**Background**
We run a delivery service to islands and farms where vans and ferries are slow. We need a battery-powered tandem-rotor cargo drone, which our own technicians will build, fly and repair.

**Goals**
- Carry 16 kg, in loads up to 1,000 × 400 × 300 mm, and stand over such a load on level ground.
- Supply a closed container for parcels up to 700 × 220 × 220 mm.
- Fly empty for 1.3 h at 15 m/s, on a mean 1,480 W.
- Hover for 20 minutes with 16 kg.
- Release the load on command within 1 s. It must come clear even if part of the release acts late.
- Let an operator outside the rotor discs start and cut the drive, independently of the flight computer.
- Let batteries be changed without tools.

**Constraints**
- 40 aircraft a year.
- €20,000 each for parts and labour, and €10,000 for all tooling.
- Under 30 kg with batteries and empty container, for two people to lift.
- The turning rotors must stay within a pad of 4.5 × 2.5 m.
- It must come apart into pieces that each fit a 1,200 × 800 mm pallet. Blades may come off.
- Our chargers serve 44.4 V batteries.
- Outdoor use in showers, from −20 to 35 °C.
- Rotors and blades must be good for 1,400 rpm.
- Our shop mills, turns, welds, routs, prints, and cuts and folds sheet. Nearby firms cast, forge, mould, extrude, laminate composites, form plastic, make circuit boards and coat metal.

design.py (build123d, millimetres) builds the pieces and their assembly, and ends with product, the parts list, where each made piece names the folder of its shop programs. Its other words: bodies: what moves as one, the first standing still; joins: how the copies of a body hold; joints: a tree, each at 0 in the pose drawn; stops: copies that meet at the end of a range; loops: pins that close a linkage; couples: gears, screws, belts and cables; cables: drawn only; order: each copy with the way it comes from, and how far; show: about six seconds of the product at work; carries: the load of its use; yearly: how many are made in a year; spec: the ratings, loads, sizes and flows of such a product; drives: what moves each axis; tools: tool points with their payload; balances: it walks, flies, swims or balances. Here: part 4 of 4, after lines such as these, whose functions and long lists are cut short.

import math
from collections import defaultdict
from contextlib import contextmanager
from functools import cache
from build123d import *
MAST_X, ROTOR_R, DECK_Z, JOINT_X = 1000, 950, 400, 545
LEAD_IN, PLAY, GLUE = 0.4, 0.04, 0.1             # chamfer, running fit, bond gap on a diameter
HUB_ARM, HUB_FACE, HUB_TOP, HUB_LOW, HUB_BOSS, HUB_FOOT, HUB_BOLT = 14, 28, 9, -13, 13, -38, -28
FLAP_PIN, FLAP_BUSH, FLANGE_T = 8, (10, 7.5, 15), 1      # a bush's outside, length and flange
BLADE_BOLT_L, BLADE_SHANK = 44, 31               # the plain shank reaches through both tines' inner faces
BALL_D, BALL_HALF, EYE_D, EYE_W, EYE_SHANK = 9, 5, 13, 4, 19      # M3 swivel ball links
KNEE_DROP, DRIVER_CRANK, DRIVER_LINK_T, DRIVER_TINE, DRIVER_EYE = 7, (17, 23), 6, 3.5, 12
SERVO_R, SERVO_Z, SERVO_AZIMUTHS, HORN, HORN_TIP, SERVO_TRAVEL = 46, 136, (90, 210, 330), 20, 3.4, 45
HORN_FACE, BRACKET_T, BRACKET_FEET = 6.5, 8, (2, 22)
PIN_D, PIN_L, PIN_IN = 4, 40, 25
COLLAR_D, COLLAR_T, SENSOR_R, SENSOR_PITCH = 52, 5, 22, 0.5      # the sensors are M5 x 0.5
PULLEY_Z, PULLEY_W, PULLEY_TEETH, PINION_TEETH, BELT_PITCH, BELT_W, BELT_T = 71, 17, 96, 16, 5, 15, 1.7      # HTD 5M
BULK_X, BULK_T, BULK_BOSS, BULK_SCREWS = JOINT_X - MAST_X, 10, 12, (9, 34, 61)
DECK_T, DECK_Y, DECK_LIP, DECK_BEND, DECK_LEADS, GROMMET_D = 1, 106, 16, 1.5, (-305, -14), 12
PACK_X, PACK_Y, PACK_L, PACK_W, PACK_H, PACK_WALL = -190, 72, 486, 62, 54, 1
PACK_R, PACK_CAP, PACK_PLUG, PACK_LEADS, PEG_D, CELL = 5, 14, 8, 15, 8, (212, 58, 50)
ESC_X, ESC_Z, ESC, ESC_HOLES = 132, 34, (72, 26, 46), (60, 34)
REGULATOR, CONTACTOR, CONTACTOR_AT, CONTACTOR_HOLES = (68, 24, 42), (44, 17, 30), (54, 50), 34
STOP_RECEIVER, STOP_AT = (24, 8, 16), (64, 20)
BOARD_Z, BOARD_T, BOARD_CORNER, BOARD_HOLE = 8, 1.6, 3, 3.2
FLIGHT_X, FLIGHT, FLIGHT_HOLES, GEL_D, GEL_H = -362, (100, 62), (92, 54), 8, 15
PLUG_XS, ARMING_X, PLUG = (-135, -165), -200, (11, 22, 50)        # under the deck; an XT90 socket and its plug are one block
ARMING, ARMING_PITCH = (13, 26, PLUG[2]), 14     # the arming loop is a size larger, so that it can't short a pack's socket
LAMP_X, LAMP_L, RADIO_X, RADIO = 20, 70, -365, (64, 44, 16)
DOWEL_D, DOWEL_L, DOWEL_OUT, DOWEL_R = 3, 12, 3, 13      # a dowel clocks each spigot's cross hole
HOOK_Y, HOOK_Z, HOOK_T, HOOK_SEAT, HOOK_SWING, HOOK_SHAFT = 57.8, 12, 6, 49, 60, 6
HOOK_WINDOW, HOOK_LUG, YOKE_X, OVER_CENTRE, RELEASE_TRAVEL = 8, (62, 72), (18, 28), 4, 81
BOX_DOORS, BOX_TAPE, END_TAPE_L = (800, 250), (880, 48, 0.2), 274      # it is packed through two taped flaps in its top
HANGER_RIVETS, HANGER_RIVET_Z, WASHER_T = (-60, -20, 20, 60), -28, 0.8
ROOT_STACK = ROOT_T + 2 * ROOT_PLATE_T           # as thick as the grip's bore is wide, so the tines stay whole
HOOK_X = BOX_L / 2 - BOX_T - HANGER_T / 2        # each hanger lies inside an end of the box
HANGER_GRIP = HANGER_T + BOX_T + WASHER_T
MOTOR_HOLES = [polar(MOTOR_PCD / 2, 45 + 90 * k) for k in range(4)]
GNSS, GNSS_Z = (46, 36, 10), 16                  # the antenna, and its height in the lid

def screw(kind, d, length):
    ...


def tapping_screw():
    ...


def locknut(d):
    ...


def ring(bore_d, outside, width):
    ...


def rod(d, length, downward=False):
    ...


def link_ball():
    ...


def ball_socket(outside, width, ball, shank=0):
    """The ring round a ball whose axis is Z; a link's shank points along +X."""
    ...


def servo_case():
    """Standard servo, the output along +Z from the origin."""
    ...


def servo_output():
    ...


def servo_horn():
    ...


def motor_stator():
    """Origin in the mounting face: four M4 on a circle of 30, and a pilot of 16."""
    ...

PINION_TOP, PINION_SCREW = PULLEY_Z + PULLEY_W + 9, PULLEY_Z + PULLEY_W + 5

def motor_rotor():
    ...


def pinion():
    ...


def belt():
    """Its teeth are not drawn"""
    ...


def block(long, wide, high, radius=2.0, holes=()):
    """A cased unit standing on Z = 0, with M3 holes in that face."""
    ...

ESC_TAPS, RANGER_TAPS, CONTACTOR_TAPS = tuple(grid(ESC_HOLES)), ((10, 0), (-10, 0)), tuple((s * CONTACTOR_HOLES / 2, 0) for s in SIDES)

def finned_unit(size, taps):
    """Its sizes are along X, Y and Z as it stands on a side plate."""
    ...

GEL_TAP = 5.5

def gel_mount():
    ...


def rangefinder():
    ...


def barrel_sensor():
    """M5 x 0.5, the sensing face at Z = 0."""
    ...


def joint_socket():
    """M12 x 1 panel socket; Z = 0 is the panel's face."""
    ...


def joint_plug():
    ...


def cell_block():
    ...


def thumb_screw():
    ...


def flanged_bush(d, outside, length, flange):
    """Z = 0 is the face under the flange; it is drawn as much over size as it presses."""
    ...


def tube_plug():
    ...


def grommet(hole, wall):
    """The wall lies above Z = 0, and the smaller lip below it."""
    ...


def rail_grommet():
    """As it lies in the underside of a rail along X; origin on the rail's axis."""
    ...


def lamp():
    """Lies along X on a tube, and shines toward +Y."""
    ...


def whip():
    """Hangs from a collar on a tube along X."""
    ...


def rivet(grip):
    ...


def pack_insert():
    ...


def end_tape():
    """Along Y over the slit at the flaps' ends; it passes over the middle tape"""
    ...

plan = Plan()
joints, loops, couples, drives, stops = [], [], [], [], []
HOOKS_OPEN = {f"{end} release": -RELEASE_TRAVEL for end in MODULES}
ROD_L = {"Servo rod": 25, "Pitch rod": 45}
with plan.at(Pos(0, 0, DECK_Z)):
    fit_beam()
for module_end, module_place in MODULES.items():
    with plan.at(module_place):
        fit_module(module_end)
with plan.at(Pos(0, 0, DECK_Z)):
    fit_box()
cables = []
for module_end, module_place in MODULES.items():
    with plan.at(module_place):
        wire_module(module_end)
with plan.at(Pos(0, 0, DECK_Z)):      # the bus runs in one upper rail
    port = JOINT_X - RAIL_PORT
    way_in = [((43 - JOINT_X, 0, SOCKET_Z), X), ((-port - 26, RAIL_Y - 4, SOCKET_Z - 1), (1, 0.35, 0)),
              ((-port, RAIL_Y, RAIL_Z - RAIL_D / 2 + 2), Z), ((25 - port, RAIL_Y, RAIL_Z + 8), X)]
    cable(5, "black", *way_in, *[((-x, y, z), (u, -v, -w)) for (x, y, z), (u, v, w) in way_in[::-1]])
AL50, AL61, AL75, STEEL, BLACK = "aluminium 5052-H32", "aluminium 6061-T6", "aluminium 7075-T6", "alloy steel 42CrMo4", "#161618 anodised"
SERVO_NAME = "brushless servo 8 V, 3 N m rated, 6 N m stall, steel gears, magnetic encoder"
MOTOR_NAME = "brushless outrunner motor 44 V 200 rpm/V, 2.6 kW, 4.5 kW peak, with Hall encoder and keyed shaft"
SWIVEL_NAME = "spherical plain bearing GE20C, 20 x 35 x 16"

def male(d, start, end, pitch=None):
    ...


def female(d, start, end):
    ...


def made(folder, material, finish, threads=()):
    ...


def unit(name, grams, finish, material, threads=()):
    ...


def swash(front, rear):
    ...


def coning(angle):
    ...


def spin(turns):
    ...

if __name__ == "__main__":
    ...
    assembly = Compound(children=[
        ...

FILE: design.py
        *[at * ball_socket(EYE_D, EYE_W, BALL_D, EYE_SHANK) for at in plan.places["Link end"]],  # Link end
        *[at * link_ball() for at in plan.places["Link ball"]],  # Link ball
        *[at * ball_socket(DRIVER_EYE, EYE_W, BALL_D) for at in plan.places["Driver swivel"]],  # Driver swivel
        *[at * link_ball() for at in plan.places["Driver ball"]],  # Driver ball
        *[at * rod(3, ROD_L["Servo rod"], True) for at in plan.places["Servo rod"]],  # Servo rod
        *[at * rod(3, ROD_L["Pitch rod"], True) for at in plan.places["Pitch rod"]],  # Pitch rod
        *[at * servo_case() for at in plan.places["Servo case"]],  # Servo case
        *[at * servo_output() for at in plan.places["Servo output"]],  # Servo output
        *[at * servo_horn() for at in plan.places["Servo horn"]],  # Servo horn
        *[at * motor_stator() for at in plan.places["Motor stator"]],  # Motor stator
        *[at * motor_rotor() for at in plan.places["Motor rotor"]],  # Motor rotor
        *[at * pinion() for at in plan.places["Pinion"]],  # Pinion
        *[at * belt() for at in plan.places["Toothed belt"]],  # Toothed belt
        *[at * finned_unit(ESC, ESC_TAPS) for at in plan.places["Motor controller"]],  # Motor controller
        *[at * finned_unit(REGULATOR, ESC_TAPS) for at in plan.places["Servo regulator"]],  # Servo regulator
        *[at * finned_unit(CONTACTOR, CONTACTOR_TAPS) for at in plan.places["Contactor"]],  # Contactor
        *[at * block(STOP_RECEIVER[0], STOP_RECEIVER[2], STOP_RECEIVER[1]) for at in plan.places["Stop receiver"]],  # Stop receiver
        *[at * cell_block() for at in plan.places["Cell block"]],  # Cell block
        *[at * block(*PLUG) for at in plan.places["Battery plug pair"]],  # Battery plug pair
        *[at * block(*ARMING) for at in plan.places["Arming plug"]],  # Arming plug
        *[at * block(*GNSS) for at in plan.places["Satellite receiver"]],  # Satellite receiver
        *[at * block(*RADIO) for at in plan.places["Radio"]],  # Radio
        *[at * whip() for at in plan.places["Whip antenna"]],  # Whip antenna
        *[at * rangefinder() for at in plan.places["Rangefinder"]],  # Rangefinder
        *[at * barrel_sensor() for at in plan.places["Speed sensor"]],  # Speed sensor
        *[at * barrel_sensor() for at in plan.places["Lock switch"]],  # Lock switch
        *[at * rod(4, 4) for at in plan.places["Magnet"]],  # Magnet
        *[at * lamp() for at in plan.places["Port lamp"]],  # Port lamp
        *[at * lamp() for at in plan.places["Starboard lamp"]],  # Starboard lamp
        *[at * joint_socket() for at in plan.places["Joint socket"]],  # Joint socket
        *[at * joint_plug() for at in plan.places["Joint plug"]],  # Joint plug
        *[at * thumb_screw() for at in plan.places["Thumb screw"]],  # Thumb screw
        *[at * flanged_bush(HOOK_SHAFT, HOOK_SHAFT + 2, HOOK_LUG[1] - HOOK_LUG[0] + FLANGE_T, 12) for at in plan.places["Hook bush"]],  # Hook bush
        *[at * flanged_bush(FLAP_PIN + PLAY, *FLAP_BUSH) for at in plan.places["Flap bush"]],  # Flap bush
        *[at * rod(FLAP_PIN, 2 * HUB_ARM) for at in plan.places["Flap pin"]],  # Flap pin
        *[at * tube_plug() for at in plan.places["Tube plug"]],  # Tube plug
        *[at * grommet(GROMMET_D, DECK_T) for at in plan.places["Deck grommet"]],  # Deck grommet
        *[at * grommet(PACK_LEADS, PACK_WALL) for at in plan.places["Pack grommet"]],  # Pack grommet
        *[at * rail_grommet() for at in plan.places["Rail grommet"]],  # Rail grommet
        *[at * block(*BOX_TAPE) for at in plan.places["Seam tape"]],  # Seam tape
        *[at * end_tape() for at in plan.places["End tape"]],  # End tape
        *[at * ring(15.05, 21, 0.5) for at in plan.places["Mast shim"]],  # Mast shim
        *[at * ring(9.05, 13, 0.5) for at in plan.places["Thrust shim"]],  # Thrust shim
        *[at * ring(4.05, 5.5, 0.5) for at in plan.places["Driver shim"]],  # Driver shim
        *[at * ring(3.05, 4.2, 0.5) for at in plan.places["Knee shim"]],  # Knee shim
        *[at * ring(6.4, 12, 1.6) for at in plan.places["Spindle washer"]],  # Spindle washer
        *[at * ring(4.3, 9, WASHER_T) for at in plan.places["Rivet washer"]],  # Rivet washer
        *[at * ring(3, 4.2, BOARD_Z) for at in plan.places["Board standoff"]],  # Board standoff
        *[at * gel_mount() for at in plan.places["Gel mount"]],  # Gel mount
        *[at * pack_insert() for at in plan.places["Pack insert"]],  # Pack insert
        *[at * rod(PIN_D, PIN_L) for at in plan.places["Guide pin"]],  # Guide pin
        *[at * rod(DOWEL_D, DOWEL_L) for at in plan.places["Spigot dowel"]],  # Spigot dowel
        *[at * rivet(HANGER_GRIP) for at in plan.places["Hanger rivet"]],  # Hanger rivet
        *[at * rivet(ROOT_STACK) for at in plan.places["Root rivet"]],  # Root rivet
        *[at * screw("ISO7380", 4, 10) for at in plan.places["Frame screw, thread lock"]],  # Frame screw, thread lock
        *[at * screw("ISO7380", 3, 6) for at in plan.places["Screw M3x6, thread lock"]],  # Screw M3x6, thread lock
        *[at * screw("ISO7380", 3, 8) for at in plan.places["Screw M3x8, nylon patch"]],  # Screw M3x8, nylon patch
        *[at * screw("ISO7380", 3, 10) for at in plan.places["Screw M3x10, thread lock"]],  # Screw M3x10, thread lock
        *[at * screw("ISO4762", 3, 10) for at in plan.places["Servo screw, thread lock"]],  # Servo screw, thread lock
        *[at * screw("ISO4762", 3, 12) for at in plan.places["Bracket screw, thread lock"]],  # Bracket screw, thread lock
        *[at * screw("ISO4762", 3, 16) for at in plan.places["Ball screw, thread lock"]],  # Ball screw, thread lock
        *[at * screw("ISO4762", 3, 10) for at in plan.places["Arm screw, thread lock"]],  # Arm screw, thread lock
        *[at * screw("ISO4762", 3, 14) for at in plan.places["Knee screw, thread lock"]],  # Knee screw, thread lock
        *[at * screw("ISO4762", 6, 16) for at in plan.places["Spigot screw, thread lock"]],  # Spigot screw, thread lock
        *[at * screw("ISO4762", 4, 20) for at in plan.places["Cross bar screw, thread lock"]],  # Cross bar screw, thread lock
        *[at * screw("ISO4762", 4, 30) for at in plan.places["Leg frame screw, thread lock"]],  # Leg frame screw, thread lock
        *[at * screw("ISO7380", 4, 14) for at in plan.places["Screw M4x14, thread lock"]],  # Screw M4x14, thread lock
        *[at * screw("ISO4762", 4, 14) for at in plan.places["Mast plate screw, thread lock"]],  # Mast plate screw, thread lock
        *[at * screw("ISO7380", 6, 16) for at in plan.places["Mast screw, thread lock"]],  # Mast screw, thread lock
        *[at * screw("ISO4762", 6, 16) for at in plan.places["Spindle bolt, thread lock"]],  # Spindle bolt, thread lock
        *[at * screw("ISO7380", 5, 12) for at in plan.places["Cap screw, thread lock"]],  # Cap screw, thread lock
        *[at * screw("ISO4762", 4, 40) for at in plan.places["Pulley bolt"]],  # Pulley bolt
        *[at * screw("ISO4762", 4, 50) for at in plan.places["Head bolt"]],  # Head bolt
        *[at * screw("ISO4762", 6, BLADE_BOLT_L) for at in plan.places["Blade bolt"]],  # Blade bolt
        *[at * screw("ISO7380", 6, 45) for at in plan.places["Rail bolt"]],  # Rail bolt
        *[at * screw("ISO7380", 4, 22) for at in plan.places["Foot screw"]],  # Foot screw
        *[at * screw("ISO4762", 5, 16) for at in plan.places["Joint screw, nylon patch"]],  # Joint screw, nylon patch
        *[at * screw("ISO7380", 4, 10) for at in plan.places["Fairing screw, nylon patch"]],  # Fairing screw, nylon patch
        *[at * screw("ISO4026", 3, 6) for at in plan.places["Set screw M3x6, thread lock"]],  # Set screw M3x6, thread lock
        *[at * screw("ISO4026", 4, 5) for at in plan.places["Pinion screw, thread lock"]],  # Pinion screw, thread lock
        *[at * tapping_screw() for at in plan.places["Tapping screw"]],  # Tapping screw
        *[at * locknut(4) for at in plan.places["Locknut M4"]],  # Locknut M4
        *[at * locknut(6) for at in plan.places["Locknut M6"]],  # Locknut M6
    ])

product = {
    "name": "Tandem-rotor cargo helicopter drone",
    "yearly": 40,
    "pieces": {
        "Left fairing": made("fairing_left", "ASA", "white plastic"),
        "Right fairing": made("fairing_right", "ASA", "white plastic"),
        "Nose strip": made("nose_strip", "PA12", "white plastic"),
        "Tail strip": made("tail_strip", "PA12", "white plastic"),
        "Front blade": made("front_blade", "ash", "#d9d8d2 paint"),
        "Rear blade": made("rear_blade", "ash", "#d9d8d2 paint"),
        "Blade bush": made("blade_bush", "brass C360", "brass"),
        "Root plate": made("root_plate", AL75, "aluminium"),
        "Hub cap": made("hub_cap", "PA12", "black plastic"),
        "Hub": made("hub", AL75, BLACK),
        "Spindle": made("spindle", STEEL, "blackened steel"),
        "Blade grip": made("grip", AL75, "aluminium"),
        "Pitch arm": made("pitch_arm", AL75, BLACK),
        "Driver arm": made("driver_arm", AL61, BLACK),
        "Driver link": made("driver_link", AL61, BLACK),
        "Swash inner ring": made("swash_inner", AL75, "aluminium"),
        "Swash outer ring": made("swash_outer", AL75, "aluminium"),
        "Swash guide": made("swash_guide", "acetal (POM)", "black plastic"),
        "Guide sleeve": made("guide_sleeve", AL61, "#45474c anodised"),
        "Servo bracket": made("servo_bracket", AL61, BLACK),
        "Mast": made("mast", STEEL, "steel"),
        "Mast collar": made("mast_collar", AL61, BLACK),
        "Clutch carrier": made("clutch_carrier", AL75, "aluminium"),
        "Main pulley": made("main_pulley", AL61, "#45474c anodised"),
        "Mast plate": made("mast_plate", AL61, BLACK),
        "Lower block": made("lower_block", AL61, BLACK),
        "Motor mount": made("motor_mount", AL61, BLACK),
        "Side plate": made("side_plate", AL75, BLACK),
        "Frame wall": made("frame_wall", AL61, BLACK),
        "Bulkhead": made("bulkhead", AL61, BLACK),
        "Spigot": made("spigot", AL61, BLACK),
        "Cross bar": made("cross_bar", AL61, BLACK),
        "Leg frame": made("leg_frame", AL75, BLACK),
        "Leg": made("leg", "aluminium 6063-T6", BLACK),
        "Left foot": made("foot_left", "PA12", "black plastic"),
        "Right foot": made("foot_right", "PA12", "black plastic"),
        "Side tube": made("side_tube", AL61, BLACK),
        "Deck": made("deck", AL50, BLACK),
        "Nose post": made("nose_post", AL61, BLACK),
        "Tail post": made("tail_post", AL61, BLACK),
        "Avionics lid": made("avionics_lid", "PA12", "black plastic"),
        "Foam baffle": made("foam_baffle", "foam", "black foam"),
        "Plug cradle": made("plug_cradle", "PA12", "black plastic"),
        "Rangefinder bracket": made("rangefinder_bracket", "PA12", "black plastic"),
        "Pack case": made("pack_case", "PC-ABS V0", "black plastic"),
        "Pack cap": made("pack_cap", "PA12", "black plastic"),
        "Flight board": made("flight_board", "FR4", "green plastic"),
        "Power board": made("power_board", "FR4", "green plastic"),
        "Upper rail": made("upper_rail", AL61, BLACK),
        "Lower rail": made("lower_rail", AL61, BLACK),
        "Beam frame": made("beam_frame", AL75, BLACK),
        "Hook carrier": made("hook_carrier", "PA12", "black plastic"),
        "Hook shaft": made("hook_shaft", "stainless steel 303", "stainless steel"),
        "Hook": made("hook", AL75, BLACK),
        "Box hanger": made("box_hanger", AL50, BLACK),
        "Cargo box": made("cargo_box", "card", "#c8203a paint"),
        "Box end": made("box_end", "card", "#c8203a paint"),
        "Box floor": made("box_floor", "plywood", "plywood"),
        "Rail fitting": made("rail_fitting", AL61, BLACK),
        "Mast bearing inner ring": {"bought": "BEARING 6002"},
        "Mast bearing outer ring": {"bought": "BEARING 6002"},
        "Root bearing inner ring": {"bought": "BEARING 6901"},
        "Root bearing outer ring": {"bought": "BEARING 6901"},
        "Fork bearing inner ring": {"bought": "BEARING 609"},
        "Fork bearing outer ring": {"bought": "BEARING 609"},
        "Driver bearing inner ring": {"bought": "BEARING 684"},
        "Driver bearing outer ring": {"bought": "BEARING 684"},
        "Knee bearing inner ring": {"bought": "BEARING 683"},
        "Knee bearing outer ring": {"bought": "BEARING 683"},
        "Swash bearing inner ring": unit("ball bearing 6808-2RS, 40 x 52 x 7", 12, "steel", "steel"),
        "Swash bearing outer ring": unit("ball bearing 6808-2RS, 40 x 52 x 7", 20, "steel", "steel"),
        "Mast thrust shaft washer": unit("thrust ball bearing 51102, 15 x 28 x 9", 15, "steel", "steel"),
        "Mast thrust housing washer": unit("thrust ball bearing 51102, 15 x 28 x 9", 8, "steel", "steel"),
        "Grip thrust shaft washer": unit("thrust ball bearing 51100, 10 x 24 x 9", 12, "steel", "steel"),
        "Grip thrust housing washer": unit("thrust ball bearing 51100, 10 x 24 x 9", 7, "steel", "steel"),
        "Swash swivel race": unit(SWIVEL_NAME, 33, "steel", "steel"),
        "Swash swivel ball": unit(SWIVEL_NAME, 30, "chrome", "steel"),
        "Guide ball": unit("pivot ball 8, bore 4", 1.4, "bronze", "phosphor bronze"),
        "One-way clutch": unit("sprag clutch bearing CSK20PP, 20 x 47 x 14, two keyways, 50 N m", 110, "steel", "steel"),
        "Inner key": unit("parallel key 6 x 4 x 14", 2.6, "steel", "steel"),
        "Outer key": unit("parallel key 3 x 3 x 14", 1, "steel", "steel"),
        "Pinion key": unit("parallel key 3 x 3 x 18", 1.3, "steel", "steel"),
        "Nose weight": unit("tungsten rod 4 x 350", 84, "steel", "tungsten"),
        "Front groove filler": unit("epoxy resin", 2, "#d9d8d2 paint", "epoxy resin"),
        "Rear groove filler": unit("epoxy resin", 2, "#d9d8d2 paint", "epoxy resin"),
        "Cable clip": unit("adhesive stand-off cable clip 3", 0.5, "black plastic", "PA6"),
        "Lead clip": unit("adhesive stand-off cable clip 2 x 6", 0.8, "black plastic", "PA6"),
        "Link end": unit("swivel ball link M3", 1, "black plastic", "PA6-GF30", [female(3, (EYE_SHANK, 0, 0), (8.5, 0, 0))]),
        "Link ball": unit("swivel ball link M3", 2, "steel", "steel"),
        "Driver swivel": unit("spherical plain bearing 3 x 12", 2, "steel", "steel"),
        "Driver ball": unit("spherical plain bearing 3 x 12", 2, "steel", "steel"),
        "Servo rod": {"bought": "ROD M3x25"},
        "Pitch rod": {"bought": "ROD M3x45"},
        "Servo case": unit(SERVO_NAME, 77, "#2b2b30 plastic", "aluminium"),
        "Servo output": unit(SERVO_NAME, 3, "steel", "steel", [female(3, (0, 0, 4.5), (0, 0, -1.5))]),
        "Servo horn": unit("servo horn 25T, 20 mm", 3, "#b02020 anodised", "aluminium", [female(3, (HORN, 0, HORN_FACE), (HORN, 0, 1.5))]),
        "Motor stator": unit(MOTOR_NAME, 480, "copper", "steel", [female(4, (x, y, 0), (x, y, -8)) for x, y in MOTOR_HOLES]),
        "Motor rotor": unit(MOTOR_NAME, 270, "blackened steel", "steel"),
        "Pinion": unit("toothed pulley HTD 5M, 16 teeth, bore 8 with keyway", 55, "steel", "steel", [female(4, (0, 9, PINION_SCREW - PULLEY_Z), (0, 3.5, PINION_SCREW - PULLEY_Z))]),
        "Toothed belt": unit("high-power toothed belt HTD 750-5M-15, 5 mm pitch", 42, "black rubber", "rubber CR"),
        "Motor controller": unit("programmable brushless motor controller 60 V 120 A, with pulse, enable and idle inputs", 170, "#30507a anodised", "aluminium", [female(3, (x, y, 0), (x, y, 8)) for x, y in ESC_TAPS]),
        "Servo regulator": unit("switching regulator 60 V to 8 V, 25 A, 50 A peak", 90, "#8c1c1c anodised", "aluminium", [female(3, (x, y, 0), (x, y, 8)) for x, y in ESC_TAPS]),
        "Contactor": unit("solid-state contactor 60 V 120 A with soft start, open without its signal", 40, BLACK, "aluminium", [female(3, (x, y, 0), (x, y, 8)) for x, y in CONTACTOR_TAPS]),
        "Stop receiver": unit("wireless emergency stop receiver 60 V, latching, off at power-up, with idle pulse output and its remote start and stop buttons", 6, "#d8a020 plastic", "ABS"),
        "Cell block": unit("lithium-ion battery 22.2 V 11 Ah, with protection board and thermistor", 930, "#b8bcc4 plastic", "lithium cells"),
        "Battery plug pair": unit("XT90-S anti-spark plug and socket", 16, "#d8a020 plastic", "PA6"),
        "Arming plug": unit("anti-spark arming plug and socket 120 A, contacts 14 mm apart", 20, "#8c1c1c plastic", "PA6"),
        "Satellite receiver": unit("satellite receiver with compass, 5 V", 25, "white plastic", "ABS"),
        "Radio": unit("radio modem 900 MHz, 5 V", 55, "#55584f paint", "aluminium"),
        "Whip antenna": unit("whip antenna 900 MHz with tube collar", 35, "black plastic", "PA6"),
        "Rangefinder": unit("laser rangefinder 5 V", 20, "black plastic", "ABS", [female(3, (x, y, 0), (x, y, 8)) for x, y in RANGER_TAPS]),
        "Speed sensor": unit("Hall sensor M5 x 0.5, 5 V", 5, "stainless steel", "stainless steel", [male(5, (0, 0, 0), (0, 0, 21), SENSOR_PITCH)]),
        "Lock switch": unit("inductive switch M5 x 0.5, 5 V, 1.5 mm", 5, "stainless steel", "stainless steel", [male(5, (0, 0, 0), (0, 0, 21), -SENSOR_PITCH)]),
        "Magnet": {"bought": "MAGNET 4x4"},
        "Port lamp": unit("LED navigation lamp, red, 8 V 2 W", 8, "#ff3030 plastic", "PC"),
        "Starboard lamp": unit("LED navigation lamp, green, 8 V 2 W", 8, "#30c050 plastic", "PC"),
        "Joint socket": unit("M12 panel socket, Y-coded, 8 poles, 6 A", 12, "nickel", "brass", [male(12, (0, 0, 0), (0, 0, -BULK_T - 4)), male(12, (0, 0, 2), (0, 0, 11))]),
        "Joint plug": unit("M12 cable plug, Y-coded, 8 poles, 6 A, with three-way boot", 14, "black plastic", "PA6", [female(12, (0, 0, 0), (0, 0, 8))]),
        "Thumb screw": unit("knurled thumb screw M4 x 8, nylon patch", 4, "stainless steel", "stainless steel", [male(4, (0, 0, 0), (0, 0, -8))]),
        "Hook bush": unit("flanged plain bush 6 x 8 x 10", 0.5, "#c8b878 plastic", "acetal (POM)"),
        "Flap bush": unit("PTFE-lined flanged bush 8 x 10 x 7.5", 2.4, "bronze", "steel"),
        "Flap pin": unit("hardened dowel pin ISO 8734 8 x 28", 11, "steel", "steel"),
        "Tube plug": unit("tube plug 16", 1, "black plastic", "PA6"),
        "Deck grommet": unit("cable grommet 8 x 12 x 1", 0.7, "black rubber", "rubber EPDM"),
        "Pack grommet": unit("cable grommet 11 x 15 x 1", 0.9, "black rubber", "rubber EPDM"),
        "Rail grommet": unit("cable grommet 6 x 9 x 1", 0.3, "black rubber", "rubber EPDM"),
        "Seam tape": unit("waterproof self-adhesive nylon tape 48 x 880", 9, "#b8303c plastic", "PA6"),
        "End tape": unit("waterproof self-adhesive nylon tape 48 x 274", 3, "#b8303c plastic", "PA6"),
        "Mast shim": unit("shim washer 15 x 21 x 0.5", 0.7, "steel", "steel"),
        "Thrust shim": unit("shim washer 9 x 13 x 0.5", 0.3, "steel", "steel"),
        "Driver shim": unit("shim washer 4 x 5.5 x 0.5", 0.04, "steel", "steel"),
        "Knee shim": unit("shim washer 3 x 4.2 x 0.5", 0.03, "steel", "steel"),
        "Spindle washer": {"bought": "ISO7089 M6"},
        "Rivet washer": {"bought": "ISO7089 M4"},
        "Board standoff": {"bought": "STANDOFF M3x8"},
        "Gel mount": unit("silicone gel vibration mount 8 x 15 with brass M3 ends", 2, "#4070b0 rubber", "brass",
                          [female(3, (0, 0, 0), (0, 0, GEL_TAP)), female(3, (0, 0, GEL_H), (0, 0, GEL_H - GEL_TAP))]),
        "Pack insert": {"bought": "INSERT M4x8"},
        "Guide pin": {"bought": "ISO2338 4x40"},
        "Spigot dowel": {"bought": "ISO2338 3x12"},
        "Hanger rivet": {"bought": "RIVET 4x4.3", "material": "aluminium"},
        "Root rivet": {"bought": "RIVET 4x24", "material": "aluminium"},
        "Frame screw, thread lock": {"bought": "ISO7380 M4x10", "finish": "blackened steel"},
        "Screw M3x6, thread lock": {"bought": "ISO7380 M3x6", "finish": "blackened steel"},
        "Screw M3x8, nylon patch": {"bought": "ISO7380 M3x8", "finish": "blackened steel"},
        "Screw M3x10, thread lock": {"bought": "ISO7380 M3x10", "finish": "blackened steel"},
        "Servo screw, thread lock": {"bought": "ISO4762 M3x10", "finish": "blackened steel"},
        "Bracket screw, thread lock": {"bought": "ISO4762 M3x12", "finish": "blackened steel"},
        "Ball screw, thread lock": {"bought": "ISO4762 M3x16", "finish": "blackened steel"},
        "Arm screw, thread lock": {"bought": "ISO4762 M3x10", "finish": "blackened steel"},
        "Knee screw, thread lock": {"bought": "ISO4762 M3x14", "finish": "blackened steel"},
        "Spigot screw, thread lock": {"bought": "ISO4762 M6x16", "finish": "blackened steel"},
        "Cross bar screw, thread lock": {"bought": "ISO4762 M4x20", "finish": "blackened steel"},
        "Leg frame screw, thread lock": {"bought": "ISO4762 M4x30", "finish": "blackened steel"},
        "Screw M4x14, thread lock": {"bought": "ISO7380 M4x14", "finish": "blackened steel"},
        "Mast plate screw, thread lock": {"bought": "ISO4762 M4x14", "finish": "blackened steel"},
        "Mast screw, thread lock": {"bought": "ISO7380 M6x16", "finish": "blackened steel"},
        "Spindle bolt, thread lock": {"bought": "ISO4762 M6x16", "finish": "blackened steel"},
        "Cap screw, thread lock": {"bought": "ISO7380 M5x12", "finish": "blackened steel"},
        "Pulley bolt": {"bought": "ISO4762 M4x40", "finish": "blackened steel"},
        "Head bolt": {"bought": "ISO4762 M4x50", "finish": "blackened steel"},
        "Blade bolt": unit("shanked blade bolt M6 x 44, grade 12.9", 12, "blackened steel", "steel", [male(6, (0, 0, -BLADE_SHANK), (0, 0, -BLADE_BOLT_L))]),
        "Rail bolt": {"bought": "ISO7380 M6x45", "finish": "blackened steel"},
        "Foot screw": {"bought": "ISO7380 M4x22", "finish": "blackened steel"},
        "Joint screw, nylon patch": {"bought": "ISO4762 M5x16", "finish": "blackened steel"},
        "Fairing screw, nylon patch": {"bought": "ISO7380 M4x10", "finish": "blackened steel"},
        "Set screw M3x6, thread lock": {"bought": "ISO4026 M3x6", "finish": "blackened steel"},
        "Pinion screw, thread lock": {"bought": "ISO4026 M4x5", "finish": "blackened steel"},
        "Tapping screw": {"bought": "TAPPING 2.9x9.5"},
        "Locknut M4": {"bought": "ISO10511 M4"},
        "Locknut M6": {"bought": "ISO7040 M6"},
    },
    "bodies": dict(plan.bodies),
    "joins": plan.joins,
    "joints": joints,
    "loops": loops,
    "couples": couples,
    "stops": stops,
    "drives": drives,
    "cables": cables,
    "order": plan.steps,
    "balances": True,
    "carries": [{"on": ["Box floor-1"], "newtons": 157}],
    "tools": [{"on": f"Hook-{k}", "at": [s * HOOK_X, s * HOOK_Y, DECK_Z + HOOK_Z - HOOK_SEAT], "payload_kg": 8} for k, s in ((1, -1), (3, 1))],
    "show": [{"move": spin(1), "seconds": 1.2},
             {"move": {**spin(2), **coning(3), **swash((25, 25, 25), (25, 25, 25))}, "seconds": 1, "steady": True},
             {"move": {**spin(3), **swash((24, -12, -12), (-24, 12, 12))}, "seconds": 1, "steady": True},
             {"move": {**spin(4), **coning(0), **swash((-20, -20, -20), (-20, -20, -20))}, "seconds": 1, "steady": True},
             {"move": {**spin(5), **HOOKS_OPEN}, "seconds": 1, "steady": True},
             {"move": {**spin(6), "cargo": 80}, "seconds": 1, "steady": True}],
    # The top speed, which blades and heads are built for, is 1,400 rpm.
    "spec": {"grams": 23300, "volts": 44.4, "watts": 1480, "run_hours": 1.3, "use": "vehicle, outdoor", "celsius": [-20, 35], "rpm": 1400},
}
